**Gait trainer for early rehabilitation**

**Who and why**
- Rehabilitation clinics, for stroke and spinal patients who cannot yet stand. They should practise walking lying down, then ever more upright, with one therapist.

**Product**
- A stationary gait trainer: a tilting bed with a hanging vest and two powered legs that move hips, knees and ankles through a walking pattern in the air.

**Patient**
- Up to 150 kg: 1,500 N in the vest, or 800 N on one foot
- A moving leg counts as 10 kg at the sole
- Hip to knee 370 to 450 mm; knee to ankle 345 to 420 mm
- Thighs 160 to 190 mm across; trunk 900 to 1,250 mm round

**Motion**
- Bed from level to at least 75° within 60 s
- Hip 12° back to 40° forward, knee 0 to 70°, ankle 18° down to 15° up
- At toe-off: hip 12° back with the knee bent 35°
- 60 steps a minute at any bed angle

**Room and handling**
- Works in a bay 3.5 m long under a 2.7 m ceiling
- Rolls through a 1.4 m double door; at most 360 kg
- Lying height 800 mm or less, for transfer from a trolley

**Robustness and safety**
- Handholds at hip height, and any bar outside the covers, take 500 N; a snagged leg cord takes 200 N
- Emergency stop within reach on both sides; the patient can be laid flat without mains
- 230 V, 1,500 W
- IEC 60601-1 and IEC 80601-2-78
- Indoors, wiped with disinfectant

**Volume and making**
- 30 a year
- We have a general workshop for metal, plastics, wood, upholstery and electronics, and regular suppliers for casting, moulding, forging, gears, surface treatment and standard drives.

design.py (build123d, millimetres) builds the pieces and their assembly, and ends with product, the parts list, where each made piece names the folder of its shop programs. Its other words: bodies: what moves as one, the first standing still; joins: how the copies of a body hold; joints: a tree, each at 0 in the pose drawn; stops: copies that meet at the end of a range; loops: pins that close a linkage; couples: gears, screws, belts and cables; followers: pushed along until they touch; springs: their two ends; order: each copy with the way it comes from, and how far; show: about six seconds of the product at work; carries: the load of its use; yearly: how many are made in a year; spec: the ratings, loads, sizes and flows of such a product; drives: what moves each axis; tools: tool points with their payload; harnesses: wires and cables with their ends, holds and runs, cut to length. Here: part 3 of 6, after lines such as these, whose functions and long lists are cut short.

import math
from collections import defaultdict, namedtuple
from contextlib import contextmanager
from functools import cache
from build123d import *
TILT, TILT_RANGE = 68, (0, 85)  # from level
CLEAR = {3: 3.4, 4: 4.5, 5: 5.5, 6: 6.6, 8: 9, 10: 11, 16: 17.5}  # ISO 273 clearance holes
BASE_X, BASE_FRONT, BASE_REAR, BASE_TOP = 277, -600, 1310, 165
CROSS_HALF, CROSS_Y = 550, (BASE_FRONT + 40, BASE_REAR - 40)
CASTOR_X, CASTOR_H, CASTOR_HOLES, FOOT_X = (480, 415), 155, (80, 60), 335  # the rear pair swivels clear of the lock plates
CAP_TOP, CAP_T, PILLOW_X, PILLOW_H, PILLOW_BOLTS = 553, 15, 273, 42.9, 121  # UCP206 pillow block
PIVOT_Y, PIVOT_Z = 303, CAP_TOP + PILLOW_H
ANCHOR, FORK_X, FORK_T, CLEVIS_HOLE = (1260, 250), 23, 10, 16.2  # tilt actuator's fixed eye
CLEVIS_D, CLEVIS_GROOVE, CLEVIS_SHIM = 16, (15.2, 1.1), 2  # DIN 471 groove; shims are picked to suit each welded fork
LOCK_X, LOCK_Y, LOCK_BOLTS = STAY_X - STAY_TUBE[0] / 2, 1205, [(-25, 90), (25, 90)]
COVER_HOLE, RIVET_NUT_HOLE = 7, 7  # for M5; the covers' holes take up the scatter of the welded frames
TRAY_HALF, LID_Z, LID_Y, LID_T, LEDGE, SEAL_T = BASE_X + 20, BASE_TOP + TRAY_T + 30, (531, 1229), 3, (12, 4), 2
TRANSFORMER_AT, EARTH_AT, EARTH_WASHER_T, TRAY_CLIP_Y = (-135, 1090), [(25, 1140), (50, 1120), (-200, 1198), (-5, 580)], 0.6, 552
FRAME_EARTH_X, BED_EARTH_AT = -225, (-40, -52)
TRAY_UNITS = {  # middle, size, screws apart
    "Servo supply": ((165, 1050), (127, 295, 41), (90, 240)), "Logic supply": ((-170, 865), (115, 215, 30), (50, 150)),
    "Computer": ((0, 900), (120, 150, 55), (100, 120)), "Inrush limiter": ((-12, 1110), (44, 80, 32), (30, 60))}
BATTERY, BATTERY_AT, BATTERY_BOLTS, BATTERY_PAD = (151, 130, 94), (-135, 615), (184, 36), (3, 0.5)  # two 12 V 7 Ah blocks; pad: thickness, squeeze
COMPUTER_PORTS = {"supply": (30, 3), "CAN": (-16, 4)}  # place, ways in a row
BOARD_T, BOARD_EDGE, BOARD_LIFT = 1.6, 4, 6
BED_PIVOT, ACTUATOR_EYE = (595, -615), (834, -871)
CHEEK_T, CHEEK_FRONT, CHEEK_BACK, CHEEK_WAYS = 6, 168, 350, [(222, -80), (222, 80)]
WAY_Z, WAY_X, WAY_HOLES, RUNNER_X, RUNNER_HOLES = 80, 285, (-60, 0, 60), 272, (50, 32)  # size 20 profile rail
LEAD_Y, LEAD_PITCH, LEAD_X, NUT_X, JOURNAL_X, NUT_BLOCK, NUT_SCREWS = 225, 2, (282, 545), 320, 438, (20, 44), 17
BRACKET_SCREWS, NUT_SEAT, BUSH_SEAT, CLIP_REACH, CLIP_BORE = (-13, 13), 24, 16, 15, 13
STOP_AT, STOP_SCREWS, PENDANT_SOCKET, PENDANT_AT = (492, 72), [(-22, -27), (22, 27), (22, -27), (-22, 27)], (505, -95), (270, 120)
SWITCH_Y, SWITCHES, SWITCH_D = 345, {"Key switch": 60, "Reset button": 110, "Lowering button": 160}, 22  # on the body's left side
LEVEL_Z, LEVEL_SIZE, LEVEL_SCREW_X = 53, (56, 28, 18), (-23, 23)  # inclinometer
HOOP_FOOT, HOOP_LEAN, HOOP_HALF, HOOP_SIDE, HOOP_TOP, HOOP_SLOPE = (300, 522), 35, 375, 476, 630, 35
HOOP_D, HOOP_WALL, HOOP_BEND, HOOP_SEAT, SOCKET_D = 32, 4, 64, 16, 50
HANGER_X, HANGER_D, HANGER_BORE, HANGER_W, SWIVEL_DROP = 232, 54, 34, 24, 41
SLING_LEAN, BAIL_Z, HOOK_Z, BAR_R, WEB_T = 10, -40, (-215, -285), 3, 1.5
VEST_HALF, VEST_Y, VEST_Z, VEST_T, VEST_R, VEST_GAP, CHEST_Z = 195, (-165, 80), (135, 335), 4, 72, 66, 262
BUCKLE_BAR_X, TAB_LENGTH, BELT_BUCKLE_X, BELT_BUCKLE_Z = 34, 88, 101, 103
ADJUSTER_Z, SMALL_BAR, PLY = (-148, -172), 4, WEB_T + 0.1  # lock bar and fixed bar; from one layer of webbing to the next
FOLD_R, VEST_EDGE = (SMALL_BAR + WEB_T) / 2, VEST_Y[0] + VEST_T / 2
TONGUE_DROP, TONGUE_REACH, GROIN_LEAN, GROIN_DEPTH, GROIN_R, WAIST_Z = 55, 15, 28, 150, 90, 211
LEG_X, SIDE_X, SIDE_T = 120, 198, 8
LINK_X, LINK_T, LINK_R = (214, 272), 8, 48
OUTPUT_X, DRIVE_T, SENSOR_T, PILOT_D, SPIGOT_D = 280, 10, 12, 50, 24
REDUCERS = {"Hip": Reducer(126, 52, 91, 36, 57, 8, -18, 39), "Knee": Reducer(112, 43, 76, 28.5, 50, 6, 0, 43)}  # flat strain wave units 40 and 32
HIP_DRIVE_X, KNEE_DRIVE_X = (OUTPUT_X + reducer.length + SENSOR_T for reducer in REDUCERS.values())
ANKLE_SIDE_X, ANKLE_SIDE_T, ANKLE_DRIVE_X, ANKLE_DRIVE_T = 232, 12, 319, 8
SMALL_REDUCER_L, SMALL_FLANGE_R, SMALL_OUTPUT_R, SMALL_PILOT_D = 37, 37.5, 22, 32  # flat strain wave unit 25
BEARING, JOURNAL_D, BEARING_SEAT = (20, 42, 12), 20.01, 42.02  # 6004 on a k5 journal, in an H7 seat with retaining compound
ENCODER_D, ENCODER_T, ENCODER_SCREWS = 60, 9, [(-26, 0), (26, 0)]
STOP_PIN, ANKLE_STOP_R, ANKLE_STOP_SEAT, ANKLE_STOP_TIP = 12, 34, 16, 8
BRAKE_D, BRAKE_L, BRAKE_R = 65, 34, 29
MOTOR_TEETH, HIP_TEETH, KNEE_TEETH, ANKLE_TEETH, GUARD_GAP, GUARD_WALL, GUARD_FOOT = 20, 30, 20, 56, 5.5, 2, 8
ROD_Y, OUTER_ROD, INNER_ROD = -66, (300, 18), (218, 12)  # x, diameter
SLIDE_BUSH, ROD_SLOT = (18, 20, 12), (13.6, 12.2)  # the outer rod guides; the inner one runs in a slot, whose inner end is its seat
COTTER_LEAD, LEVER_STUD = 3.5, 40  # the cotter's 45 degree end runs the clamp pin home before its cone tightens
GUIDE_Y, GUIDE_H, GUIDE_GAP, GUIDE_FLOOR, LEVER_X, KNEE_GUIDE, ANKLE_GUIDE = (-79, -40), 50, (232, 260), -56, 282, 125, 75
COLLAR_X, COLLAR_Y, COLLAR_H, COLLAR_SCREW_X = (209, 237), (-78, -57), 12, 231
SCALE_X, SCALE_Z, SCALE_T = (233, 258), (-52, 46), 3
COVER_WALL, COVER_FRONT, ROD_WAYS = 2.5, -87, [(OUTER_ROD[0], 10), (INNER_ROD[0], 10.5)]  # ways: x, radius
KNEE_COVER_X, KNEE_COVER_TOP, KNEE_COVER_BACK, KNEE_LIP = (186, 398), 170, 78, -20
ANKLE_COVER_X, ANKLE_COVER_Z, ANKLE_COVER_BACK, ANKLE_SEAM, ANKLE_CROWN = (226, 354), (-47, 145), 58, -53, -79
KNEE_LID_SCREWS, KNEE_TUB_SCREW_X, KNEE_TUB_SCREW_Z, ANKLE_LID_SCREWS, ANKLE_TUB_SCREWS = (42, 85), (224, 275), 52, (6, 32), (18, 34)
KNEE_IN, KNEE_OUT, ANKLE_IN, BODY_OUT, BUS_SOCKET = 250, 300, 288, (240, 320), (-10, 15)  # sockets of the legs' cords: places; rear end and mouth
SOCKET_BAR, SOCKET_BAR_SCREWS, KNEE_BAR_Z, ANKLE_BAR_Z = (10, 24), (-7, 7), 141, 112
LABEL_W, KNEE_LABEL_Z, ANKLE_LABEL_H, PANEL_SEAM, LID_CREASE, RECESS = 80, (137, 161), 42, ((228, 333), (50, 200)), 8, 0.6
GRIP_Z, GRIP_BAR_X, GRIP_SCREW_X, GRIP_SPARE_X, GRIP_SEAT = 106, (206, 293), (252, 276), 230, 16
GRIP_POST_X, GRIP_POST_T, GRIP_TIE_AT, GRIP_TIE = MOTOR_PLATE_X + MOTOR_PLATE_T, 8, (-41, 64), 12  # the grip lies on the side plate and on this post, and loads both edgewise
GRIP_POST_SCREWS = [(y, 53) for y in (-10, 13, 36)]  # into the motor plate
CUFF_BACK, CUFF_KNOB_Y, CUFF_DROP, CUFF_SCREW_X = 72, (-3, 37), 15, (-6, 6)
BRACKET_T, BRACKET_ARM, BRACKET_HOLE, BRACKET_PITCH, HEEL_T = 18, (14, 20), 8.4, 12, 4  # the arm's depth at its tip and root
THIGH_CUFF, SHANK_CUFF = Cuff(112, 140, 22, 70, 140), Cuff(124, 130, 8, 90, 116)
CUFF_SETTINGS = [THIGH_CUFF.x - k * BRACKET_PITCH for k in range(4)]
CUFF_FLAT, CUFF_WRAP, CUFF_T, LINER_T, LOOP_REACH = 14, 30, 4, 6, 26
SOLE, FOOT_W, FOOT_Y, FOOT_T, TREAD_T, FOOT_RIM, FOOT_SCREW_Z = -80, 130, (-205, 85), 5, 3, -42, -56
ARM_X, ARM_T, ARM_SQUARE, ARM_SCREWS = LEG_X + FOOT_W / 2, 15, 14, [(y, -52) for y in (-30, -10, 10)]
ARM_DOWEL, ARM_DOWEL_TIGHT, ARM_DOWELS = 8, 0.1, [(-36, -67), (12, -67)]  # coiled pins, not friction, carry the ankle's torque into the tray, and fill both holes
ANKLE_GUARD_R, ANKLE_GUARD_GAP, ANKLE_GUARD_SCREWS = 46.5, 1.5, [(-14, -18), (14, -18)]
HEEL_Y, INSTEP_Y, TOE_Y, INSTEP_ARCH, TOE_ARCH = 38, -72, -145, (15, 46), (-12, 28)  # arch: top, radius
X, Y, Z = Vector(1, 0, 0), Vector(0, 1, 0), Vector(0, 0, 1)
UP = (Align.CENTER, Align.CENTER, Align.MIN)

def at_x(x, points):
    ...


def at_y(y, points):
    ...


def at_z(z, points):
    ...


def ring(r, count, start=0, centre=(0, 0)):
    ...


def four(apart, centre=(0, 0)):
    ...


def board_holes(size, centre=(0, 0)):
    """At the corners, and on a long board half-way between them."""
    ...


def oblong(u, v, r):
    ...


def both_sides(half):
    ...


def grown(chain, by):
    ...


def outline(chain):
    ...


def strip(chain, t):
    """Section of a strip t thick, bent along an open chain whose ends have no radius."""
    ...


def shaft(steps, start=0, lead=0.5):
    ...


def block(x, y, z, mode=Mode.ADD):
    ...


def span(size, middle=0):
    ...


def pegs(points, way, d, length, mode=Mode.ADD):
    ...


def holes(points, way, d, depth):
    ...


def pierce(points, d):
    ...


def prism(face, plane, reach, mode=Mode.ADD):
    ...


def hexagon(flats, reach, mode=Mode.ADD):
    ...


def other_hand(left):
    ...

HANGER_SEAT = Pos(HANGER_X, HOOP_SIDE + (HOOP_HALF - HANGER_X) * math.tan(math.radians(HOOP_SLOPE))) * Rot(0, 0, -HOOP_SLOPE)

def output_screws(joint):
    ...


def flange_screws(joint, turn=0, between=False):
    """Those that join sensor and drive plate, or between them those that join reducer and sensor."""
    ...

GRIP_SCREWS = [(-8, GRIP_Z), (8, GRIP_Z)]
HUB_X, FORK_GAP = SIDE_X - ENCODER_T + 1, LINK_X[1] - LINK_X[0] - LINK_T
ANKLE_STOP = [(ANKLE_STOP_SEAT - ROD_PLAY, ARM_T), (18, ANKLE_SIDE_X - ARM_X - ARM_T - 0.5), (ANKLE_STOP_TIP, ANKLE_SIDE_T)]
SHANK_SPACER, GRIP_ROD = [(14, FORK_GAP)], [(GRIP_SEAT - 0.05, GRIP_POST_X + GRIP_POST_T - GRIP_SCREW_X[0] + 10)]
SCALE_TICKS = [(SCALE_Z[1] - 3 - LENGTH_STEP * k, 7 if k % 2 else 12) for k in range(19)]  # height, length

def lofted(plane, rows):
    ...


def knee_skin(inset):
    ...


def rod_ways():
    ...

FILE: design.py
@cache
def knee_shell():
    with BuildPart() as shell:
        add(knee_skin(0))
        add(knee_skin(COVER_WALL), mode=Mode.SUBTRACT)
        rod_ways()
        for x in LINK_X:
            block((x - 2, x + LINK_T + 2), (ROD_Y, 100), (-100, 44), Mode.SUBTRACT)  # the shank swings here
        block((SCALE_X[0] - 1, SCALE_X[1] + 1), (-100, ROD_Y), (-100, SCALE_TICKS[0][0]), Mode.SUBTRACT)  # the scale is read at this edge
        block(LINK_X, (ROD_Y, ROD_Y + 18), (-100, 0), Mode.SUBTRACT)  # the cover draws off past the stop pin
        block((OUTPUT_X, sum(ROD_WAYS[0])), (ROD_Y, KNEE_LIP), (-100, 0), Mode.SUBTRACT)
        holes([(KNEE_DRIVE_X + DRIVE_T / 2, COVER_FRONT, z) for z in KNEE_LID_SCREWS], Y, CLEAR[4], 5)
        holes([(LEVER_X, COVER_FRONT, KNEE_GUIDE)], Y, 15, 5)
        holes(at_y(KNEE_COVER_BACK, KNEE_TUB_POINTS), -Y, CLEAR[4], 5)
        holes([(x, KNEE_COVER_BACK, KNEE_BAR_Z) for x in (KNEE_IN, KNEE_OUT)], -Y, 21.6, 5)
    return shell.part


KNEE_TUB_POINTS = [(KNEE_DRIVE_X + DRIVE_T / 2, KNEE_TUB_SCREW_Z)] + [(x, KNEE_BAR_Z) for x in KNEE_TUB_SCREW_X]


def knee_lid_room(gap):
    """The lid parts at the rods, but reaches under the reducer at both ends."""
    with BuildPart() as room:
        with BuildSketch(Plane.YZ):
            Polygon((-100, -100), (KNEE_LIP + gap, -100), (KNEE_LIP + gap, -40), (ROD_Y + gap, 6), (ROD_Y + gap, 200), (-100, 200), align=None)
        extrude(amount=500)
        block((LINK_X[0] - 2, sum(ROD_WAYS[0])), (ROD_Y + gap, 0), (-100, 10), Mode.SUBTRACT)
    return room.part


def label_field(reach):
    return outline(oblong(span(LABEL_W, LEVER_X), reach, 3))


def knee_lid_marks():
    """The label's field, the seam round the lever's panel, the crease below it and the strip down the outer edge."""
    with BuildPart() as marks:
        with BuildSketch(Plane.XZ.offset(-ROD_Y)):
            add(outline(oblong(*PANEL_SEAM, 5)))
            add(outline(grown(oblong(*PANEL_SEAM, 5), -1.5)), mode=Mode.SUBTRACT)
            add(label_field(KNEE_LABEL_Z))
            add(outline(oblong((200, 360), span(2, LID_CREASE), 0.5)))
            add(outline(oblong((369, 388), (-4, 144), 4)))
        extrude(amount=30)
        add(knee_skin(RECESS), mode=Mode.SUBTRACT)
    return marks.part


@cache
def make_knee_lid_left():
    with BuildPart() as lid:
        add(knee_shell())
        add(knee_lid_room(-0.2), mode=Mode.INTERSECT)
        add(knee_lid_marks(), mode=Mode.SUBTRACT)
    return lid.part


def make_knee_lid_right():
    return other_hand(make_knee_lid_left())


def make_knee_cover_left():
    with BuildPart() as cover:
        add(knee_shell())
        add(knee_lid_room(0.2), mode=Mode.SUBTRACT)
    return cover.part


def make_knee_cover_right():
    return other_hand(make_knee_cover_left())


def make_ankle_cover_left():
    (x0, x1), (z0, z1) = ANKLE_COVER_X, ANKLE_COVER_Z
    side = [(ANKLE_SEAM - 20, z0 + 10, 10), (ANKLE_COVER_BACK - 45, z0 + 45, 45), (ANKLE_COVER_BACK - 18, z1 - 18, 18), (ANKLE_SEAM - 20, z1 - 10, 10)]
    with BuildPart() as cover:
        prism(outline(side), Plane.YZ, (x0, x1))
        chamfer(cover.edges().group_by(Axis.X)[0] + cover.edges().group_by(Axis.X)[-1], 2)
        prism(outline(grown(side, -COVER_WALL)), Plane.YZ, (x0 + COVER_WALL, x1 - COVER_WALL), Mode.SUBTRACT)
        split(bisect_by=Plane.ZX.offset(ANKLE_SEAM + 0.3))
        for notch in (oblong((-80, 26), (-44, 14), 16), oblong((-80, GUIDE_Y[1] + 1), span(GUIDE_H + 2, ANKLE_GUIDE), 1)):  # shaft and stop pin; guide
            prism(outline(notch), Plane.YZ, span(10, x0), Mode.SUBTRACT)
        holes([(ANKLE_DRIVE_X + ANKLE_DRIVE_T / 2, ANKLE_COVER_BACK, z) for z in ANKLE_TUB_SCREWS], -Y, CLEAR[4], 5)
        holes([(ANKLE_IN, ANKLE_COVER_BACK, ANKLE_BAR_Z)], -Y, 21.6, 5)
    return cover.part


def make_ankle_cover_right():
    return other_hand(make_ankle_cover_left())


def ankle_lid_skin(inset):
    """A low crown over the outer rod, and a cap over the guide."""
    rim, crown = oblong((COLLAR_X[1] + 1, ANKLE_COVER_X[1]), ANKLE_COVER_Z, 6), oblong((278, 348), (-16, 112), 8)
    cap = oblong((SIDE_X + 2, 334), span(GUIDE_H + 12, ANKLE_GUIDE), 9)
    with BuildPart() as skin:
        add(lofted(Plane.XZ, [(-ANKLE_SEAM - 0.4 * inset, grown(rim, -1.1 * inset)), (-ANKLE_CROWN - inset, grown(crown, -0.7 * inset))]))
        add(lofted(Plane.XZ, [(-ANKLE_SEAM - 0.4 * inset, grown(cap, -inset)), (-COVER_FRONT - 4 - 0.4 * inset, grown(cap, -inset)), (-COVER_FRONT - inset, grown(cap, -4 - 0.4 * inset))]))
    return skin.part


@cache
def make_ankle_lid_left():
    with BuildPart() as lid:
        add(ankle_lid_skin(0))
        add(ankle_lid_skin(COVER_WALL), mode=Mode.SUBTRACT)
        for x, r in ROD_WAYS:
            prism(outline([(x, ROD_Y, r), (x, 0, r)]), Plane.XY, span(400), Mode.SUBTRACT)
        block((COLLAR_X[0] - 1, SCALE_X[1] + 1), (COVER_FRONT + 3, COLLAR_Y[1] + 1), (35, ANKLE_GUIDE), Mode.SUBTRACT)  # collar and scale pass here
        block((SCALE_X[0] - 1, SCALE_X[1] + 1), (COLLAR_Y[0] - SCALE_T - 1, COLLAR_Y[0] + 1), (0, 150), Mode.SUBTRACT)
        holes([(LEVER_X, COVER_FRONT, ANKLE_GUIDE)], Y, 15, 5)
        prism(label_field(span(ANKLE_LABEL_H, ANKLE_GUIDE)), Plane.XZ, span(2 * RECESS, -COVER_FRONT), Mode.SUBTRACT)
        holes([(ANKLE_DRIVE_X + ANKLE_DRIVE_T / 2, ANKLE_CROWN, z) for z in ANKLE_LID_SCREWS], Y, CLEAR[4], 5)
    return lid.part


def make_ankle_lid_right():
    return other_hand(make_ankle_lid_left())


def make_grip_bar():
    with BuildPart() as bar:
        block(GRIP_BAR_X, span(30), span(24))
        holes([(GRIP_BAR_X[0], y, 0) for y, _ in GRIP_SCREWS], X, 6, 18)
        holes([(GRIP_BAR_X[1], 0, 0)], -X, GRIP_SEAT, 56)
        holes([(x, 0, 0) for x in (GRIP_SPARE_X, *GRIP_SCREW_X)], -Y, CLEAR[5], 20)
    return bar.part


def make_grip_rod():
    with BuildPart() as rod:
        shaft(GRIP_ROD, lead=1)
        holes([(0, -10, x - GRIP_SCREW_X[0] + 10) for x in GRIP_SCREW_X], Y, 5, 20)
    return rod.part


def make_grip_post():
    with BuildPart() as post:
        with BuildSketch(Plane.YZ):
            add(outline([(*GRIP_POST_SCREWS[0], 9), (*GRIP_POST_SCREWS[-1], 9), (0, GRIP_Z, 18), (*GRIP_TIE_AT, 8.5), (-24, 61, -5)]))
            pierce([(0, GRIP_Z)], GRIP_SEAT)
            pierce([*GRIP_POST_SCREWS, GRIP_TIE_AT], CLEAR[5])
        extrude(amount=GRIP_POST_T / 2, both=True)
    return post.part


def make_grip_tie():
    with BuildPart() as tie:
        block((GRIP_BAR_X[0], GRIP_POST_X), span(GRIP_TIE), span(GRIP_TIE))
        holes([(GRIP_BAR_X[0], 0, 0)], X, 5, 16)
        holes([(GRIP_POST_X, 0, 0)], -X, 5, 16)
    return tie.part


def cuff_bracket_outline():
    (inner, outer), seat = span(FORK_GAP - 0.06, LINK_X[1] - FORK_GAP / 2), CUFF_BACK + WEB_T
    front, back, tip = CUFF_KNOB_Y[0] - BRACKET_PITCH - 7, seat + BRACKET_ARM[0], CUFF_SETTINGS[-1] - CUFF_FLAT
    return outline([(inner + 3, front + 3, 3), (outer - 3, front + 3, 3), (outer - 20, back - 20, 20), (tip, back - 3, 3), (tip, seat + 3, 3),
                    (150, seat - 60, -60), (inner - 7, back - BRACKET_ARM[1] - 7, -7)])


def make_cuff_bracket():
    with BuildPart() as bracket:  # its stem fills the fork, and both knobs pass through it in one of three settings
        prism(cuff_bracket_outline(), Plane.XY, span(BRACKET_T))
        holes([(LINK_X[1], y + k * BRACKET_PITCH, 0) for y in CUFF_KNOB_Y for k in (-1, 0, 1)], -X, BRACKET_HOLE, FORK_GAP)
        holes([(x, CUFF_BACK, 0) for x in sorted({middle + u for middle in (*CUFF_SETTINGS, SHANK_CUFF.x) for u in CUFF_SCREW_X})], Y, 5, BRACKET_ARM[1])
    return bracket.part


def saddle(cuff, out, flared=True):
    """Half of a layer that lies out beyond the cuff's outer face: a point on its flared edge, and its arc."""
    r, wrap = cuff.limb / 2 - CUFF_FLAT + LINER_T + CUFF_T, math.radians(CUFF_WRAP)
    edge = Vector(CUFF_FLAT, -r) + Vector(math.sin(wrap), math.cos(wrap)) * (r + out) + Vector(math.cos(wrap), -math.sin(wrap)) * cuff.flare * flared
    return [(edge.X, edge.Y, 0), (CUFF_FLAT, -r, r + out)]


def cuff_shell(cuff):
    with BuildPart() as shell:  # a shallow saddle behind the limb
        prism(strip(both_sides(saddle(cuff, -CUFF_T / 2)), CUFF_T), Plane.XY, span(cuff.height))
        fillet([e for e in shell.edges().filter_by(GeomType.LINE) if abs(e.length - CUFF_T) < 0.01], 6)
        holes([(x, 0, 0) for x in CUFF_SCREW_X], -Y, CLEAR[5], CUFF_T)
    return shell.part


def cuff_liner(cuff):
    with BuildPart() as liner:
        prism(strip(both_sides(saddle(cuff, -CUFF_T - LINER_T / 2)), LINER_T), Plane.XY, span(cuff.height))
        prism(outline([(x, 0, 5.5) for x in CUFF_SCREW_X]), Plane.XZ, (0, CUFF_T + LINER_T), Mode.SUBTRACT)
    return liner.part


def make_thigh_cuff():
    return cuff_shell(THIGH_CUFF)


def make_shank_cuff():
    return cuff_shell(SHANK_CUFF)


def make_thigh_liner():
    return cuff_liner(THIGH_CUFF)


def make_shank_liner():
    return cuff_liner(SHANK_CUFF)


def round_limb(cuff, out):
    """The circles that a strap follows from the front of the limb to the saddle's edge."""
    (x, y, _), _ = saddle(cuff, -10)
    flat = LOOP_REACH / 2 + 5
    r = x + 10 - flat
    return [(flat, r - cuff.front, r + out), (x, y, 10 + out)]


def folded_back(chain, end):
    """From a tail's end back over the hook tab that lies on a chain's circles, and through the loop ahead of the first."""
    _, v, r = chain[0]
    return [end, *((u, v, -r) for u, v, r in reversed(grown(chain, WEB_T + PLY))), (LOOP_REACH / 2, v - r - FOLD_R, -FOLD_R)]


def cuff_strap(cuff):
    """Loop-faced webbing, clamped behind the cuff. It lets out to a thigh of 680 and a calf of 500 round."""
    limb = round_limb(cuff, WEB_T / 2)
    half = folded_back(limb, saddle(cuff, 1.5 * WEB_T + PLY, False)[0]) + limb + saddle(cuff, WEB_T / 2)[1:]
    with BuildPart() as strap:
        prism(strip(both_sides(half), WEB_T), Plane.XY, span(cuff.height - 15))
        holes([(x, 0, 0) for x in CUFF_SCREW_X], Y, CLEAR[5], WEB_T)
    return strap.part


def cuff_hook_tab(cuff):
    out = WEB_T / 2 + PLY
    (u, v, r), edge = round_limb(cuff, out)
    with BuildPart() as tab:
        prism(strip([(u + r, v, 0), edge, saddle(cuff, out, False)[0]], WEB_T), Plane.XY, span(cuff.height - 15))
    return tab.part


def make_thigh_strap():
    return cuff_strap(THIGH_CUFF)


def make_shank_strap():
    return cuff_strap(SHANK_CUFF)


def make_thigh_hook_tab():
    return cuff_hook_tab(THIGH_CUFF)


def make_shank_hook_tab():
    return cuff_hook_tab(SHANK_CUFF)


def make_foot_arm():
    (toe, z), (heel, _) = ARM_DOWELS
    with BuildPart() as arm:
        with BuildSketch(Plane.YZ):
            add(outline([(0, 0, 20), (toe, z + 8, 10), (toe, z - 2, 10), (heel, z - 2, 10)]))
            Rectangle(ARM_SQUARE, ARM_SQUARE, mode=Mode.SUBTRACT)
            pierce([(0, -ANKLE_STOP_R)], ANKLE_STOP_SEAT)
            pierce(ARM_SCREWS, 6)
            pierce(ARM_DOWELS, ARM_DOWEL)
            pierce(ANKLE_GUARD_SCREWS, 3)
        extrude(amount=ARM_T / 2, both=True)
    return arm.part

def make_ankle_guard():
    length = ANKLE_COVER_X[0] - ANKLE_GUARD_GAP - ARM_X - ARM_T
    with BuildPart() as guard:  # a smooth drum that turns with the foot, and shuts the stop pin and the cover's notch away from fingers
        Cylinder(ANKLE_GUARD_R, length, align=UP)
        chamfer(guard.edges().sort_by(Axis.Z)[0], 1.5)
        holes([(0, 0, COVER_WALL)], Z, 2 * (ANKLE_GUARD_R - COVER_WALL), length)
        holes([(0, 0, 0)], Z, BEARING[0] + 0.6, COVER_WALL)
        holes([(0, -ANKLE_STOP_R, 0)], Z, ANKLE_STOP[1][0] + 0.6, COVER_WALL)
        holes(at_z(0, ANKLE_GUARD_SCREWS), Z, CLEAR[3], COVER_WALL)
    return guard.part


def make_foot_tray():
    side, floor, r = (FOOT_W - FOOT_T) / 2, SOLE - TREAD_T - FOOT_T / 2, 6.5 + FOOT_T / 2
    with BuildPart() as tray:
        prism(strip(both_sides([(-side, FOOT_RIM, 0), (r - side, floor + r, r)]), FOOT_T), Plane.XZ, (-HEEL_Y - 12, 25 - TOE_Y))
        prism(outline(TREAD), Plane.XY, span(FOOT_T, floor))
        holes(at_x(-FOOT_W, ARM_SCREWS), X, CLEAR[6], 2 * FOOT_W)
        holes(at_x(-FOOT_W, ARM_DOWELS), X, ARM_DOWEL, 2 * FOOT_W)
        holes([(-FOOT_W, y, FOOT_SCREW_Z) for y in (HEEL_Y, INSTEP_Y, TOE_Y)], X, 5, 2 * FOOT_W)
    return tray.part


TREAD = oblong(span(FOOT_W - 30), FOOT_Y, 30)


def make_tread():
    with BuildPart() as tread:
        prism(outline(TREAD), Plane.XY, (SOLE - TREAD_T, SOLE))
    return tread.part


def make_heel_cup():
    side, r = (FOOT_W + HEEL_T) / 2, 36
    with BuildPart() as cup:
        prism(strip(both_sides([(side, HEEL_Y - 14, 0), (side - r, HEEL_Y + 14, r)]), HEEL_T), Plane.XY, (SOLE + 4, -5))
        fillet(cup.edges().filter_by(Axis.X).group_by(Axis.Y)[0], 12)
        holes([(-FOOT_W, HEEL_Y, FOOT_SCREW_Z)], X, CLEAR[5], 2 * FOOT_W)
    return cup.part


STRAP_SIDE, STRAP_PLANE, STRAP_TAIL = (FOOT_W + WEB_T) / 2, Plane((0, 0, 0), X, Y), -FOOT_SCREW_Z - 10  # on this plane v runs downward


def over_foot(arch):
    top, r = arch
    return [(STRAP_SIDE - r, r - top, r)]


def foot_strap(arch):
    """One side's half, of loop-faced webbing: from its screw through the loop on top of the foot, and back on itself."""
    chain = folded_back(over_foot(arch), (STRAP_SIDE + WEB_T + PLY, STRAP_TAIL, 0)) + over_foot(arch) + [(STRAP_SIDE, 16 - FOOT_SCREW_Z, 0)]
    with BuildPart() as strap:
        prism(strip(chain, WEB_T), STRAP_PLANE, span(50))
        holes([(0, 0, FOOT_SCREW_Z)], X, CLEAR[5], FOOT_W)
    return strap.part


def foot_hook_tab(arch):
    (u, v, r), = grown(over_foot(arch), PLY)
    with BuildPart() as tab:
        prism(strip([(u - 2, v - r, 0), (u, v, r), (u + r, STRAP_TAIL, 0)], WEB_T), STRAP_PLANE, span(50))
    return tab.part


def make_instep_strap():
    return foot_strap(INSTEP_ARCH)


def make_toe_strap():
    return foot_strap(TOE_ARCH)


def make_instep_hook_tab():
    return foot_hook_tab(INSTEP_ARCH)


def make_toe_hook_tab():
    return foot_hook_tab(TOE_ARCH)


# ---- Standard parts
CAP_HEAD = {3: 5.5, 4: 7, 5: 8.5, 6: 10, 8: 13, 10: 16, 14: 21}
BUTTON_HEAD = {3: 5.7, 4: 7.6, 5: 9.5, 6: 10.5}


def make_cap_screw(d, length):
    with BuildPart() as screw:
        shaft([(d, length), (CAP_HEAD[d], d)], -length, d / 10)
        hexagon(0.8 * d, (d / 2, d), Mode.SUBTRACT)
    return screw.part


def make_button_screw(d, length):
    r, high = BUTTON_HEAD[d] / 2, 0.55 * d
    with BuildPart() as screw:
        with BuildSketch(Plane.XZ):
            Polygon((0, -length), (d / 2, -length), (d / 2, 0), (r, 0), (r, 0.2 * high), (0.8 * r, 0.7 * high), (0.45 * r, high), (0, high), align=None)
        revolve(axis=Axis.Z)
        hexagon(0.6 * d, (0.3 * high, high), Mode.SUBTRACT)
    return screw.part


def make_set_screw(d, length):
    with BuildPart() as screw:
        shaft([(d, length)], -length, d / 10)
        hexagon(d / 2, (-2, 0), Mode.SUBTRACT)
    return screw.part


def make_dowel(d, length):
    with BuildPart() as pin:
        shaft([(d, length)], lead=d / 10)
    return pin.part


def make_foot_dowel():
    with BuildPart() as pin:  # its coils are drawn as one wall
        shaft([(ARM_DOWEL + ARM_DOWEL_TIGHT, FOOT_T + ARM_T)], lead=0.6)
        Hole(ARM_DOWEL / 4)
    return pin.part


def make_washer(bore, d, t):
    with BuildPart() as washer:
        Cylinder(d / 2, t, align=UP)
        Hole(bore / 2)
    return washer.part


def make_nut(d, flats, t, collar=0):
    with BuildPart() as nut:
        hexagon(flats, (0, t))
        if collar:
            with Locations((0, 0, t)):
                Cone(0.75 * d, 0.64 * d, collar, align=UP)
        Hole(d / 2)
    return nut.part


def standoff_threads(d, length):
    return {3: 5, 5: 8, 6: 14}[d], min(length - 1, 2.5 * d)


def make_standoff(d, length):
    male, female = standoff_threads(d, length)
    with BuildPart() as post:
        hexagon({3: 5.5, 5: 8, 6: 10}[d], (0, length))
        pegs([(0, 0, 0)], -Z, d, male)
        holes([(0, 0, length)], -Z, d, female)
    return post.part


def make_circlip(groove):
    with BuildPart() as clip:
        with BuildSketch():
            Circle(groove[0] / 2 + 2.25)
            pierce([(0, 0)], groove[0])
            Rectangle(2, groove[0], align=(Align.CENTER, Align.MIN), mode=Mode.SUBTRACT)
        extrude(amount=1)
    return clip.part


def make_clevis_pin():
    with BuildPart() as pin:
        shaft([(25, 4.5), (CLEVIS_D, 2 * FORK_X + FORK_T + CLEVIS_SHIM + 0.1), CLEVIS_GROOVE, (CLEVIS_D, 4.4)], -4.5)
    return pin.part


def make_cable_gland():
    with BuildPart() as gland:
        shaft([(16, 14), (18, 12), (14, 3)], -9)
        hexagon(19, (0, 4))
        Hole(3.5)
    return gland.part


def make_bus_socket():
    back, mouth = BUS_SOCKET
    with BuildPart() as socket:
        shaft([(16, -back), (21, 3), (17, mouth - 3)], back)
        holes([(0, 0, mouth)], -Z, 14, 10.2)
        pegs([(0, 0, mouth)], -Z, 10, 10.2)  # the insert with its contacts
    return socket.part


def make_cable_clip():
    r = CLIP_BORE / 2 + 2.5
    with BuildPart() as clip:
        Cylinder(r, 12)
        block((0, CLIP_REACH + 6), (-r, 1.6 - r), span(12))
        Hole(CLIP_BORE / 2)
        holes([(CLIP_REACH, 0, 0)], -Y, 5.3, r)
    return clip.part


def make_tie_mount():
    with BuildPart() as mount:
        prism(outline(oblong(span(19), span(19), 2)), Plane.XY, (0, 1.5))
        block(span(9), span(6), (1.5, 4.5))
        block(span(4.5), span(6), (1.5, 3.3), Mode.SUBTRACT)
    return mount.part


def make_tube_plug(size):
    """For a box tube (width, height, wall) or a round one (diameter, wall); its ribs are 0.1 oversize."""
    *outside, wall = size
    with BuildPart() as plug:
        for less, reach, mode in ((0, (0, 3), Mode.ADD), (wall - 0.05, (-9, 0), Mode.ADD), (wall + 1.5, (-9, 0), Mode.SUBTRACT)):
            with BuildSketch() as section:
                if len(outside) == 1:
                    Circle(outside[0] / 2 - less)
                else:
                    RectangleRounded(outside[0] - 2 * less, outside[1] - 2 * less, 2 * wall - less)
            prism(section.face(), Plane.XY, reach, mode)
        fillet(plug.edges().group_by(Axis.Z)[-1], 2)
    return plug.part


def make_grommet():
    with BuildPart() as grommet:
        shaft([(26, 2), (21.8, CHEEK_T + 0.1)], -2, 0.5)
        with Locations((0, 0, CHEEK_T + 0.1)):
            Cone(11.4, 10.2, 2.5, align=UP)  # barb
        Hole(9.7)
        with PolarLocations(0, 4, angular_range=180):
            Box(30, 1.5, 12, align=UP, mode=Mode.SUBTRACT)
    return grommet.part


def make_star_knob(d, stud, across, high):
    with BuildPart() as knob:
        shaft([(d, stud), (d + 6, high / 2), (across, high / 2)], -stud, 1)
        holes(at_z(high / 2, ring(0.6 * across, 6)), Z, across / 3, high)
    return knob.part


def make_clamping_lever():
    with BuildPart() as lever:
        for y, z, w in ((0, 20, 6), (-25, 24, 5), (-63, 30, 6)):
            with BuildSketch(Plane.XZ.offset(-y)):
                with Locations((0, z)):
                    RectangleRounded(2 * w, 8, 3)
        loft(ruled=True)
        shaft([(8, LEVER_STUD), (13, 10), (18.5, 17)], -LEVER_STUD, 1)
    return lever.part


def make_rivet_nut():
    with BuildPart() as nut:
        shaft([(RIVET_NUT_HOLE + 0.08, 10)], -10, 0.2)
        Hole(2.5)
    return nut.part


def make_slide_bush():
    bore, d, length = SLIDE_BUSH
    with BuildPart() as bush:
        shaft([(d + 0.06, length - 1), (d + 6, 1)], 1 - length, 0.3)
        Hole(bore / 2 + 0.01)
    return bush.part


def make_tee_nut():
    with BuildPart() as nut:
        shaft([(8, 10.7), (19, 1.3)], -10.7, 0.2)
        Hole(3)
    return nut.part


# ---- Bought units of the legs
SERVOS = {"Hip": (60, 105, 50, 70, 5, 14, 30), "Knee": (60, 135, 50, 70, 5, 14, 30), "Ankle": (40, 88, 30, 46, 4, 8, 25)}  # square, length, pilot, bolt circle, screw, shaft, shaft length
WIDE_BELT, NARROW_BELT = (5, 0.57, 14, 7, 12, 24, 4), (3, 0.38, 8, 6, 8, 16, 3)  # HTD pitch, pitch line, bore, hub length, face, hub, set screw


def shaft_flat(d, reach):
    block(span(d), (flat_height(d), d), reach, Mode.SUBTRACT)


def flat_height(d):
    return d / 2 - (1 if d > 10 else 0.5)


def make_servo(joint):
    square, length, pilot, circle, screw, d, _ = SERVOS[joint]
    with BuildPart() as case:
        block(span(square), span(square), (-length, -9))
        chamfer(case.edges().filter_by(Axis.Z), square / 7)
        prism(outline(oblong(span(square), span(square), 3)), Plane.XY, (-9, 0))
        pegs([(0, 0, 0)], Z, pilot, 2.5)
        holes([(0, 0, 3)], -Z, d + 0.2, 40)
        holes(at_z(0, ring(circle / 2, 4, 45)), -Z, CLEAR[screw] if joint == "Hip" else screw, 9)
        holes(at_z(-9, ring(circle / 2, 4, 45)), -Z, 2 * screw, length)
    return case.part


def make_servo_shaft(joint):
    d, length = SERVOS[joint][5:]
    with BuildPart() as rotor:
        shaft([(d, length + 36.8)], -36.8)
        shaft_flat(d, (5, length))
    return rotor.part


def make_reducer_housing(joint):
    reducer = REDUCERS[joint]
    with BuildPart() as case:
        shaft([(reducer.d, reducer.length - 2), (40, 6)], 2)
        for d, depth in ((reducer.output_d + 0.2, 16.1), (reducer.output_d - 16, 35.2), (14.2, 70)):
            holes([(0, 0, 0)], Z, d, depth)
        holes(at_z(reducer.length, flange_screws(joint, between=True)), -Z, 5, 12)
    return case.part


def make_reducer_output(joint):
    d = REDUCERS[joint].output_d
    with BuildPart() as flange:
        shaft([(d, 16), (d - 16.2, 19)], lead=0.2)
        holes([(0, 0, 16.8)], Z, d - 17.8, 20)  # flexspline
        holes([(0, 0, 0)], Z, SPIGOT_D, 5)
        holes(at_z(0, output_screws(joint)), Z, 6, 12)
    return flange.part


def make_reducer_input(joint):
    reducer, braked = REDUCERS[joint], joint == "Hip"
    end = reducer.length + 52
    with BuildPart() as generator:
        shaft([(reducer.output_d - 18, 18), (14, end - 35)] + [(8, 14.9)] * braked, 17)
        shaft_flat(14, (end - 31, end))
        if braked:
            shaft_flat(8, (end + 7, end + 15))
            holes([(0, 0, end + 15)], -Z, 4, 10)
    return generator.part


def make_small_reducer_housing():
    with BuildPart() as case:
        shaft([(85, SMALL_REDUCER_L - 2), (SMALL_PILOT_D - 0.02, 5)], 2)
        for d, depth in ((58.2, 14.1), (48, 29.2), (8.2, 50)):
            holes([(0, 0, 0)], Z, d, depth)
        holes(at_z(SMALL_REDUCER_L, ring(SMALL_FLANGE_R, 6)), -Z, 4, 10)
    return case.part


def make_small_reducer_output():
    with BuildPart() as flange:
        shaft([(58, 14), (47.8, 15)], lead=0.2)
        holes([(0, 0, 14.8)], Z, 46.2, 20)  # flexspline
        holes([(0, 0, 0)], Z, 18, 4)
        holes(at_z(0, ring(SMALL_OUTPUT_R, 6)), Z, 5, 10)
    return flange.part


def make_small_reducer_input():
    with BuildPart() as generator:
        shaft([(46, 14), (8, SMALL_REDUCER_L + 2)], 15)
        shaft_flat(8, (SMALL_REDUCER_L + 12, SMALL_REDUCER_L + 31))
    return generator.part


def make_torque_sensor(joint):
    with BuildPart() as sensor:
        shaft([(REDUCERS[joint].d, SENSOR_T), (PILOT_D - 0.02, 4)])
        holes([(0, 0, 0)], Z, 40.04, 6.5)
        Hole(15)
        holes(at_z(SENSOR_T, flange_screws(joint)), -Z, 5, SENSOR_T)
        with Locations(*at_z(SENSOR_T, flange_screws(joint, between=True))):
            CounterBoreHole(CLEAR[5] / 2, 4.6, 5.5)
    return sensor.part


def make_encoder():
    with BuildPart() as case:
        shaft([(ENCODER_D, ENCODER_T)])
        Hole(15.3)
        holes([(0, 0, ENCODER_T / 2)], -Y, 4, ENCODER_D)  # way to the rotor's set screw
        with Locations(*at_z(ENCODER_T, ENCODER_SCREWS)):
            CounterBoreHole(CLEAR[3] / 2, 3, 3.5)
    return case.part


def make_encoder_rotor():
    with BuildPart() as rotor:
        pegs([(0, 0, 1)], Z, 30, ENCODER_T - 2)
        Hole(JOURNAL_D / 2 + 0.02)
        holes([(0, 0, ENCODER_T / 2)], -Y, 3, ENCODER_D)
    return rotor.part


def make_brake():
    with BuildPart() as brake:
        shaft([(BRAKE_D, BRAKE_L)])
        holes([(0, 0, 0)], Z, 41, 9.3)
        Hole(8)
        holes(at_z(0, ring(BRAKE_R, 3, 90)), Z, 3.2, BRAKE_L)
    return brake.part


def make_brake_disc():
    with BuildPart() as disc:
        pegs([(0, 0, 1)], Z, 40, 8)
        Hole(4.02)
        block(span(8), (flat_height(8) + 0.02, 5), (1, 9))
    return disc.part


def pulley_radius(belt, teeth):
    return belt[0] * teeth / math.tau - belt[1]


def make_pulley(belt, teeth):
    pitch, _, bore, hub_l, face, hub_d, screw = belt
    r = pulley_radius(belt, teeth)
    with BuildPart() as pulley:
        with BuildSketch(Plane.XY.offset(hub_l + 1)):
            Circle(r)
            pierce(ring(r - pitch / 8, teeth, 90), 0.6 * pitch)
        extrude(amount=face)
        pegs([(0, 0, hub_l)], Z, 2 * r + pitch, 1)
        pegs([(0, 0, 0)], Z, hub_d, hub_l)
        Hole(bore / 2 + 0.01)
        holes([(0, 0, hub_l / 2)], Y, screw, hub_d)
    return pulley.part


def make_belt(belt, teeth, motor):
    inside = [(0, 0, pulley_radius(belt, teeth)), (*motor, pulley_radius(belt, MOTOR_TEETH))]
    with BuildPart() as loop:  # drawn without its teeth
        with BuildSketch(Plane.YZ):
            add(outline(grown(inside, belt[0] / 3)))
            add(outline(inside), mode=Mode.SUBTRACT)
        extrude(amount=0.375 * belt[4], both=True)
    return loop.part


def make_hand_grip():
    length = GRIP_POST_X - GRIP_BAR_X[1] - 2
    with BuildPart() as grip:
        shaft([(32, 4), (28, length - 8), (32, 4)], lead=1.5)
        holes([(0, 0, 0)], Z, GRIP_ROD[0][0], length)
    return grip.part


# ---- Bought units of the bed
def make_profile_rail():
    with BuildPart() as way:
        block(span(176), span(20), (0, 17.5))
        for s in (-1, 1):
            block(span(176), (s * 7.3, s * 10), (7, 12), Mode.SUBTRACT)
        with Locations(*[(x, 0, 17.5) for x in WAY_HOLES]):
            CounterBoreHole(3, 4.75, 8.5)
    return way.part


def make_runner_block():
    with BuildPart() as runner:
        block(span(92.2), span(44), (4.6, 30))
        block(span(93), span(20.1), (0, 17.55), Mode.SUBTRACT)
        for s in (-1, 1):
            block(span(92.2), (s * 7.35, s * 11), (7.05, 11.95))
        holes(at_z(30, four(RUNNER_HOLES)), -Z, 5, 7)
    return runner.part


def make_lead_screw():
    shoulder = JOURNAL_X - NUT_BLOCK[0] / 2 - 2.05
    with BuildPart() as screw:
        shaft([(16, shoulder - LEAD_X[0]), (11.96, LEAD_X[1] - shoulder - 16)], LEAD_X[0])
        hexagon(10, (LEAD_X[1] - 16, LEAD_X[1]))
    return screw.part


def make_lead_nut():
    with BuildPart() as nut:
        shaft([(23.96, 22), (42, 6)], -22)
        Hole(8.05)
        holes([(x, 0, 0) for x in (-NUT_SCREWS, NUT_SCREWS)], Z, CLEAR[4], 6)
    return nut.part


def make_flanged_bush():
    with BuildPart() as bush:
        shaft([(22, 2), (16.04, NUT_BLOCK[0] + 0.5)], -2, 0.3)  # s7 outside
        Hole(6)
    return bush.part


def make_shaft_collar():
    with BuildPart() as collar:
        shaft([(22, 12)])
        Hole(6)
        holes([(0, 0, 6)], Y, 4, 12)
    return collar.part


def make_stop_box():
    with BuildPart() as box:
        prism(outline(oblong(span(76), span(80), 9)), Plane.XY, (0, 66))
        fillet(box.edges().group_by(Axis.Z)[-1], 4)
        pegs([(0, 0, 66)], Z, 68, 30)
        holes([(0, 0, 66)], Z, 61, 30)
        block(span(80), span(26), (86, 100), Mode.SUBTRACT)
        holes([(0, 0, 66)], -Z, 22, 12)
        holes(at_z(0, STOP_SCREWS), Z, 4, 10)
    return box.part


def make_stop_button():
    with BuildPart() as head:
        pegs([(0, 0, 86)], Z, 40, 18)
        fillet(head.edges().group_by(Axis.Z)[-1], 9)
        pegs([(0, 0, 54)], Z, 22, 32)
    return head.part


def make_pendant():
    with BuildPart() as pendant:
        prism(outline(oblong(span(72), span(170), 14)), Plane.XY, (0, 26))
        fillet(pendant.edges().group_by(Axis.Z)[-1], 5)
        pegs([(x, y, 26) for x in (-15, 15) for y in (0, 28, 56)], Z, 16, 1.5)
        holes([(0, 0, 0)], Z, 40.1, 8)
    return pendant.part


def make_panel_switch(keyed):
    with BuildPart() as switch:
        shaft([(18, 14), (SWITCH_D, 20), (28, 4), (17, 2)], -34)
        if keyed:
            prism(outline(oblong(span(20), (6, 26), 5)), Plane.YZ, span(2.5))
    return switch.part


def make_inclinometer():
    length, width, high = LEVEL_SIZE
    with BuildPart() as case:
        prism(outline(oblong(span(length), span(width), 4)), Plane.XY, (0, 4))
        prism(outline(oblong(span(length - 20), span(width), 3)), Plane.XY, (4, high))
        holes([(x, 0, 0) for x in LEVEL_SCREW_X], Z, CLEAR[4], 4)
    return case.part


def make_swivel_stud():
    with BuildPart() as stud:
        shaft([(8, 10), (16, 5), (9, 5)], -10)
        with Locations((0, 0, SWIVEL_DROP - HANGER_D / 2)):
            Sphere(7)
    return stud.part


def webbing_bar(z):
    pegs([(-30, 0, z)], X, 2 * BAR_R, 60)


def make_swivel_bail():
    with BuildPart() as bail:
        prism(outline([(0, -9, 5), (-28, BAIL_Z + 12, 4), (-28, BAIL_Z, 4), (28, BAIL_Z, 4), (28, BAIL_Z + 12, 4)]), Plane.XZ, span(4))
        block(span(52), span(10), (BAIL_Z - 10, BAIL_Z + 11), Mode.SUBTRACT)
        webbing_bar(BAIL_Z)
        Sphere(7, mode=Mode.SUBTRACT)
    return bail.part


def make_snap_hook():
    top, low = HOOK_Z
    with BuildPart() as hook:
        with BuildSketch(Plane.XZ):
            add(outline([(0, top - 23, 11), (0, low + 26, 14)]))
            add(outline([(0, top - 23, 6), (0, low + 26, 9)]), mode=Mode.SUBTRACT)
            for z, s in ((top, -1), (low, 1)):
                add(outline(oblong(span(62), span(20, z + 6 * s), 4)))
                with Locations((0, z)):
                    Rectangle(52, 22, mode=Mode.SUBTRACT)
        extrude(amount=2, both=True)
        for z in HOOK_Z:
            webbing_bar(z)
    return hook.part


def cam_lock(width, reach):
    """Two cheeks, the lock bar between them, and the toothed cam that presses the webbing on that bar."""
    for x in span(width + 5):
        prism(outline(oblong((-9, 4), reach, 3)), Plane.YZ, span(3, x))
    pegs([(-width / 2 - 2, y, 0) for y in (0, -2 * FOLD_R)], X, SMALL_BAR, width + 4)


def make_strap_adjuster(width, fixed):
    with BuildPart() as adjuster:
        cam_lock(width, span(abs(fixed) + 10, fixed / 2))
        pegs([(-width / 2 - 2, 0, fixed)], X, SMALL_BAR, width + 4)
    return adjuster.part


def make_tongue_lock():
    with BuildPart() as lock:
        cam_lock(38, (-5, 11))
        prism(outline([(-20, 7, 2), (20, 7, 2), (0, TONGUE_REACH, 7)]), Plane.XZ, (-3.75, -1.25))
        holes([(0, 0, TONGUE_REACH)], Y, 6, 4)
    return lock.part


def make_tongue():
    with BuildPart() as tongue:
        pegs([(0, -1.25, 0)], Y, 18, 2.5)
        block(span(12), span(2.5), (0, 34))
        block(span(5), span(2.5), (22, 28), Mode.SUBTRACT)  # the buckle's latch drops in here
        pegs([(0, 0, 0)], Y, 6, 3.75)
        pegs([(0, 3.75, 0)], Y, 9, 1.5)
    return tongue.part


def make_webbing_loop(width, reach):
    with BuildPart() as loop:
        with BuildLine(Plane.XZ) as path:
            FilletPolyline(*[(i * reach / 2, j * (width / 2 + 4)) for i, j in ((1, -1), (1, 1), (-1, 1), (-1, -1))], radius=3, close=True)
        with BuildSketch():
            with Locations((reach / 2, 0)):
                Circle(SMALL_BAR / 2)
        sweep(path=path.line)
    return loop.part


def make_chest_button():
    with BuildPart() as button:
        prism(outline([(-4, -19, 4), (4, -19, 4)]), Plane.XZ, span(8))
    return button.part


def make_chest_buckle():
    with BuildPart() as buckle:
        prism(outline(oblong(span(2 * BUCKLE_BAR_X + 8), span(46), 3)), Plane.XZ, span(12))
        chamfer(buckle.edges().group_by(Axis.Y)[0], 2)
        prism(outline(oblong(span(16), (-30, -15), 4)), Plane.XZ, span(12), Mode.SUBTRACT)
        for x in span(2 * BUCKLE_BAR_X):
            block(span(16, x), span(12), span(39), Mode.SUBTRACT)
            pegs([(x, 0, -20), (x - math.copysign(2 * FOLD_R, x), 0, -20)], Z, SMALL_BAR, 40)  # lock bar and cam
    return buckle.part


def make_belt_buckle():
    with BuildPart() as buckle:
        prism(outline(oblong(span(46), (-44, 5), 3)), Plane.XZ, span(18))
        block(span(39), span(18), (-8, 5), Mode.SUBTRACT)
        pegs([(-20, 0, 0)], X, VEST_T, 40)
        block((-23, -7), (-9, 3), (-40, -12), Mode.SUBTRACT)
        block(span(12.2), span(2.7), (-44, 35 - TONGUE_DROP), Mode.SUBTRACT)
        with BuildSketch(Plane.YZ):
            Polygon((-1.35, 24 - TONGUE_DROP), (-0.55, 28 - TONGUE_DROP), (-1.35, 28 - TONGUE_DROP), align=None)  # sprung latch
        extrude(amount=2.4, both=True)
    return buckle.part


def make_buckle_button():
    with BuildPart() as button:
        prism(outline(oblong((-26, -7), (-40, -12), 4)), Plane.XZ, (-3, 11))
    return button.part


# ---- Bought units of the base
ACTUATOR_SHUT, ACTUATOR_STROKE = 744, 475


def make_castor_fork():
    with BuildPart() as fork:
        prism(outline(oblong(span(100), span(85), 8)), Plane.XY, (-3, 0))
        holes(at_z(0, four(CASTOR_HOLES)), -Z, CLEAR[8], 3)
        pegs([(0, 0, -3)], -Z, 64, 18)
        for x in (-23.5, 23.5):
            prism(outline([(-12, -22, 6), (38, -92.5, 13), (45, -24, 8)]), Plane.YZ, span(3, x))
        pegs([(-28, 38, -92.5)], X, 10, 56)
        block(span(46), (20, 105), (-22, -18))  # brake pedal
    return fork.part


def make_castor_wheel():
    with BuildPart() as wheel:
        pegs([(-18.5, 38, -92.5)], X, 125, 37)
        fillet(wheel.edges().filter_by(GeomType.CIRCLE), 8)
        pegs([(-21.8, 38, -92.5)], X, 36, 43.6)
        holes([(-30, 38, -92.5)], X, 10.1, 60)
    return wheel.part


def make_levelling_foot():
    with BuildPart() as foot:
        Cone(40, 14, 22, align=UP)
        pegs([(0, 0, 22)], Z, 16, 163)
        hexagon(24, (26, 35))
    return foot.part


LOCK_BALL, LOCK_LEVER = (LOCK_X + 42, LOCK_Y, 128), Vector(-96, -222, 346)


def make_floor_lock():
    with BuildPart() as lock:
        prism(outline(oblong(span(90), (25, 125), 14)), Plane.XY, (0, 84))
        with Locations(Plane(origin=(0, 0, 42), z_dir=Y)):
            Cone(34, 14, 26, align=UP)
        with Locations((0, LOCK_BALL[2], 42)):
            Sphere(22, mode=Mode.SUBTRACT)
        holes(at_z(0, LOCK_BOLTS), Z, 8, 16)
    return lock.part


def make_lock_lever():
    with BuildPart() as lever:
        shaft([(20, LOCK_LEVER.length - 120), (24, 120)], lead=1.5)
        Sphere(22)
    return lever.part


def make_pillow_block():
    with BuildPart() as housing:
        prism(outline(oblong(span(48), span(165), 12)), Plane.XY, (-PILLOW_H, 17 - PILLOW_H))
        prism(outline([(0, 0, 41), (-41, -36, 3), (41, -36, 3)]), Plane.YZ, span(31))
        holes([(-30, 0, 0)], X, 40, 60)
        holes([(0, y, 0) for y in span(PILLOW_BOLTS)], -Z, 17, 50)
    return housing.part


def make_pillow_ring():
    with BuildPart() as inner:
        shaft([(39.8, 38)], -22, 0.3)
        Hole(15)
        holes([(0, 0, -18.5)], Y, 6, 25)
    return inner.part


def make_tilt_actuator():
    with BuildPart() as case:
        prism(outline([(0, 0, 16), (0, 30, 16)]), Plane.YZ, span(33))
        prism(outline([(0, 0, 33), (0, 60, 33)]), Plane.XY, (34, 89))
        pegs([(0, 0, 89)], Z, 50, ACTUATOR_SHUT - 160)
        pegs([(0, 60, 89)], Z, 60, 115)
        holes([(0, 0, 90)], Z, 30.1, ACTUATOR_SHUT)
        with BuildSketch(Plane.XY.offset(34)):
            with Locations((0, 60)):
                RegularPolygon(3, 6, major_radius=False)  # a 6 mm key winds the bed down without power
        extrude(amount=12, mode=Mode.SUBTRACT)
        holes([(-20, 0, 0)], X, CLEVIS_D + 0.1, 40)
    return case.part


def make_tilt_rod():
    with BuildPart() as rod:
        pegs([(0, 0, 18)], -Z, 30, ACTUATOR_STROKE + 185)
        pegs([(-16.5, 0, 0)], X, 26, 33)
        holes([(-20, 0, 0)], X, CLEVIS_D + 0.1, 40)
    return rod.part


def make_tray_unit(name):
    _, size, apart = TRAY_UNITS[name]
    with BuildPart() as case:
        Box(*size, align=UP)
        fillet(case.edges().filter_by(Axis.Z), 3)
        if "supply" in name:
            block(span(size[0]), span(34, -size[1] / 2), (20, size[2]), Mode.SUBTRACT)  # terminal step
            holes([(0, size[1] / 4, size[2])], -Z, 60, 3)  # fan
        if name == "Computer":
            for x, ways in COMPUTER_PORTS.values():
                block(span(3 * ways + 1.2, x), span(12.4, -size[1] / 2), span(7.2, 25), Mode.SUBTRACT)  # Micro-Fit 2x3 and 2x4
            block(span(14.2, 30), span(18.4, size[1] / 2), span(4.8, 25), Mode.SUBTRACT)  # HDMI
            block(span(12.4, 50), span(24.4, size[1] / 2), span(4.9, 12), Mode.SUBTRACT)  # USB-A
            for k in range(-4, 5):
                block(span(6, 12 * k), span(size[1]), span(20, size[2]), Mode.SUBTRACT)  # cooling fins
        holes(at_z(0, four(apart)), Z, 4, 7)
    return case.part


def make_battery():
    with BuildPart() as pack:
        Box(*BATTERY, align=UP)
        fillet(pack.edges().filter_by(Axis.Z), 3)
    return pack.part


def make_transformer():
    with BuildPart() as toroid:
        Cylinder(95, 90, align=UP)
        fillet(toroid.edges().filter_by(GeomType.CIRCLE), 16)
        holes([(0, 0, 90)], -Z, 70, 12)
        holes([(0, 0, 0)], Z, 8, 22)
    return toroid.part


def make_mains_inlet():
    with BuildPart() as inlet:
        prism(outline(oblong(span(51.5), span(31), 2)), Plane.XY, (0, 3))
        prism(outline(oblong(span(47.3), span(27.3), 1.5)), Plane.XY, (-24, 0))
        block(span(48.5), span(10), (-6, -2.05))  # snaps
        block((-22, -5), span(23), (-14, 3), Mode.SUBTRACT)
        block((8, 20), span(19), (3, 6))
    return inlet.part


def make_screen_socket():
    with BuildPart() as socket:
        shaft([(21.8, 16), (22.8, 2), (21.8, 2.05), (27, 3)], -20.05, 0.3)
        block(span(14), span(5), (-8, 3), Mode.SUBTRACT)
    return socket.part


# ---- Where each copy sits, on which body, and in which order it is fitted
# Screws of the legs, hangers and tilt bearings go in with thread locker; cap screws in the drive train are class 12.9
PLACES, BODIES, HOLDS, SOCKETS = defaultdict(list), defaultdict(list), {}, {}
ORDER, JOINS, JOINTS, STOPS, COUPLES, FOLLOWERS, SPRINGS, DRIVES, TOOLS, HARNESSES = ([] for _ in range(10))
SIDES = {"left": 1, "right": -1}


class Site:
    """A body and its frame. With side -1 it takes the left side's sizes and mirrors them."""

    def __init__(self, body, frame, side=1):
        self.body, self.frame, self.side = body, frame, side

    def point(self, *p):
        p = Vector(*p)
        return (self.frame * Pos(self.side * p.X, p.Y, p.Z)).position

    def way(self, v):
        return self.point(v) - self.point(0, 0, 0)

    def copy(self, piece, place, flip=False):
        """One copy; flip turns the right side's copy upside down, so that one piece serves both sides."""
        own = Plane(place)
        there = Plane(self.point(own.origin), self.way(own.x_dir) * self.side, self.way(own.z_dir)).location
        PLACES[piece].append(there * Rot(0, 180 * (flip and self.side < 0), 0))
        BODIES[self.body].append(f"{piece}-{len(PLACES[piece])}")
        return BODIES[self.body][-1]

    def step(self, names, way, travel=60, **more):
        """way: where it comes from, or a list of straight moves from its place outward."""
        if isinstance(way, list):
            more["path"] = [self.way(move) for move in way]
        elif way is not None:
            more.update({"from": self.way(way), "travel": travel})
        ORDER.append({"put": names, **more})

    def put(self, piece, place, way, travel=60, flip=False, joins=(), **more):
        name = self.copy(piece, place, flip)
        self.step([name], way, travel, **more)
        JOINS.extend([name, other, joins[0]] for other in joins[1:])
        return name

    def screws(self, piece, points, out, further=1):
        names = [self.copy(piece, aimed(p, out)) for p in points]
        self.step(names, out, further + (float(piece.rpartition("x")[2]) if "screw" in piece else 12))
        return names

    @contextmanager
    def group(self, name, way, travel=60):
        first = len(ORDER)
        yield
        ORDER[first:] = [{"group": name, "steps": ORDER[first:]}]
        self.step(["@" + name], way, travel)

    def joint(self, name, kind, on, at=(0, 0, 0), axis=X, **more):
        JOINTS.append({"name": name, "type": kind, "on": on.body, "moves": self.body, "at": self.point(at), "axis": axis, **more})


def aimed(point, way):
    return Plane(origin=point, z_dir=way).location


def axial(x, centre=(0, 0), way=1, turn=0):
    """A round piece's z along the joint axis, outward or inward, with its y up."""
    return Pos(x, *centre) * Rot(turn, 0, 0) * Plane(origin=(0, 0, 0), x_dir=Y * way, z_dir=X * way).location


def facing(y, centre=(0, 0), way=-1):
    """A piece's z forward or backward, with its y up."""
    return Plane(origin=(centre[0], y, centre[1]), x_dir=X * -way, z_dir=Y * way).location


def copies(piece, shape):
    return [place * shape for place in PLACES[piece]]


def fit_board(site, piece, size, seat):
    out, corners = Plane(seat).z_dir, [seat * Pos(p) for p in board_holes(size)]
    site.screws("Standoff M3x6", [c.position for c in corners], out)
    board = site.put(piece, seat * Pos(0, 0, BOARD_LIFT), out, 20)
    site.screws("Button screw M3x5", [c.position + out * (BOARD_LIFT + BOARD_T) for c in corners], out)
    return board


def fit_gland(site, name, point, out, wall=0):
    """With a nut behind a thin wall, or screwed into a plate."""
    gland = site.put("Cable gland", aimed(point, out), out, 12)
    HOLDS[name, site.side] = {"by": gland, "at": site.point(Vector(point) + out * 6), "along": site.way(out)}
    if wall:
        site.put("Gland nut", aimed(Vector(point) - out * wall, -out), -out, 10)


def fit_bus_socket(site, name, point, out, wall=0):
    """Where a leg's cord plugs in. It comes from the bench with its lead."""
    SOCKETS[name, site.side] = site, site.put("Bus socket", aimed(point, out), out, 15), Vector(point), out
    if wall:
        site.put("Gland nut", aimed(Vector(point) - out * wall, -out), -out, 10)


def fit_tie(site, name, on, point, out, along):
    mount = site.put("Tie mount", Plane(point, along, out).location, out, 15, joins=("glue", on))
    HOLDS[name, site.side] = {"tie": mount, "at": site.point(Vector(point) + out * 9), "along": site.way(along)}


def fit_plug(site, size, tube, seat):
    site.put(f"Tube plug {size}", seat, Plane(seat).z_dir, 12, joins=("press", tube))


def fit_earth(site, points, out):
    for piece, lift in (("Earth lock washer", 0), ("Earth screw", EARTH_WASHER_T + 0.8)):  # the ring terminal lies between them
        site.step([site.copy(piece, aimed(Vector(p) + out * lift, out)) for p in points], out, 40)


def fit_clip(site, name, seat):
    """The trunk runs along the seat's z, above its y."""
    frame, middle = Plane(seat), seat * Pos(0, CLIP_BORE / 2 + 2.5)
    HOLDS[name, site.side] = {"by": site.put("Cable clip", middle, frame.y_dir), "at": site.point(middle.position), "along": site.way(frame.z_dir)}
    site.screws("Button screw M5x12", [(seat * Pos(CLIP_REACH, 1.6)).position], frame.y_dir)


BED = Pos(0, PIVOT_Y, PIVOT_Z) * Rot(TILT - 90, 0, 0) * Pos(0, -BED_PIVOT[0], -BED_PIVOT[1])
BASES, BEDS = ([Site(body, frame, s) for s in SIDES.values()] for body, frame in (("base", Pos()), ("bed", BED)))
base, bed = BASES[0], BEDS[0]
HOOP = Pos(0, *HOOP_FOOT) * Rot(90 + HOOP_LEAN, 0, 0)
HANGER_AT = HOOP * HANGER_SEAT * Pos(0, (HOOP_D - HANGER_BORE) / 2)
SWIVEL_AT = (HANGER_AT * Pos(0, -SWIVEL_DROP)).position
SLING = Pos(SWIVEL_AT) * Rot(0, SLING_LEAN, 0)
LEDGE_AT = Pos(0, CROSS_Y[1] - 40 - LEDGE[0] / 2, LID_Z - SEAL_T)
FRAME_EARTH = Vector(FRAME_EARTH_X, CROSS_Y[1] - 40, BASE_TOP + 20)
ACTUATOR_LINE = bed.point(0, *ACTUATOR_EYE) - base.point(0, *ANCHOR)
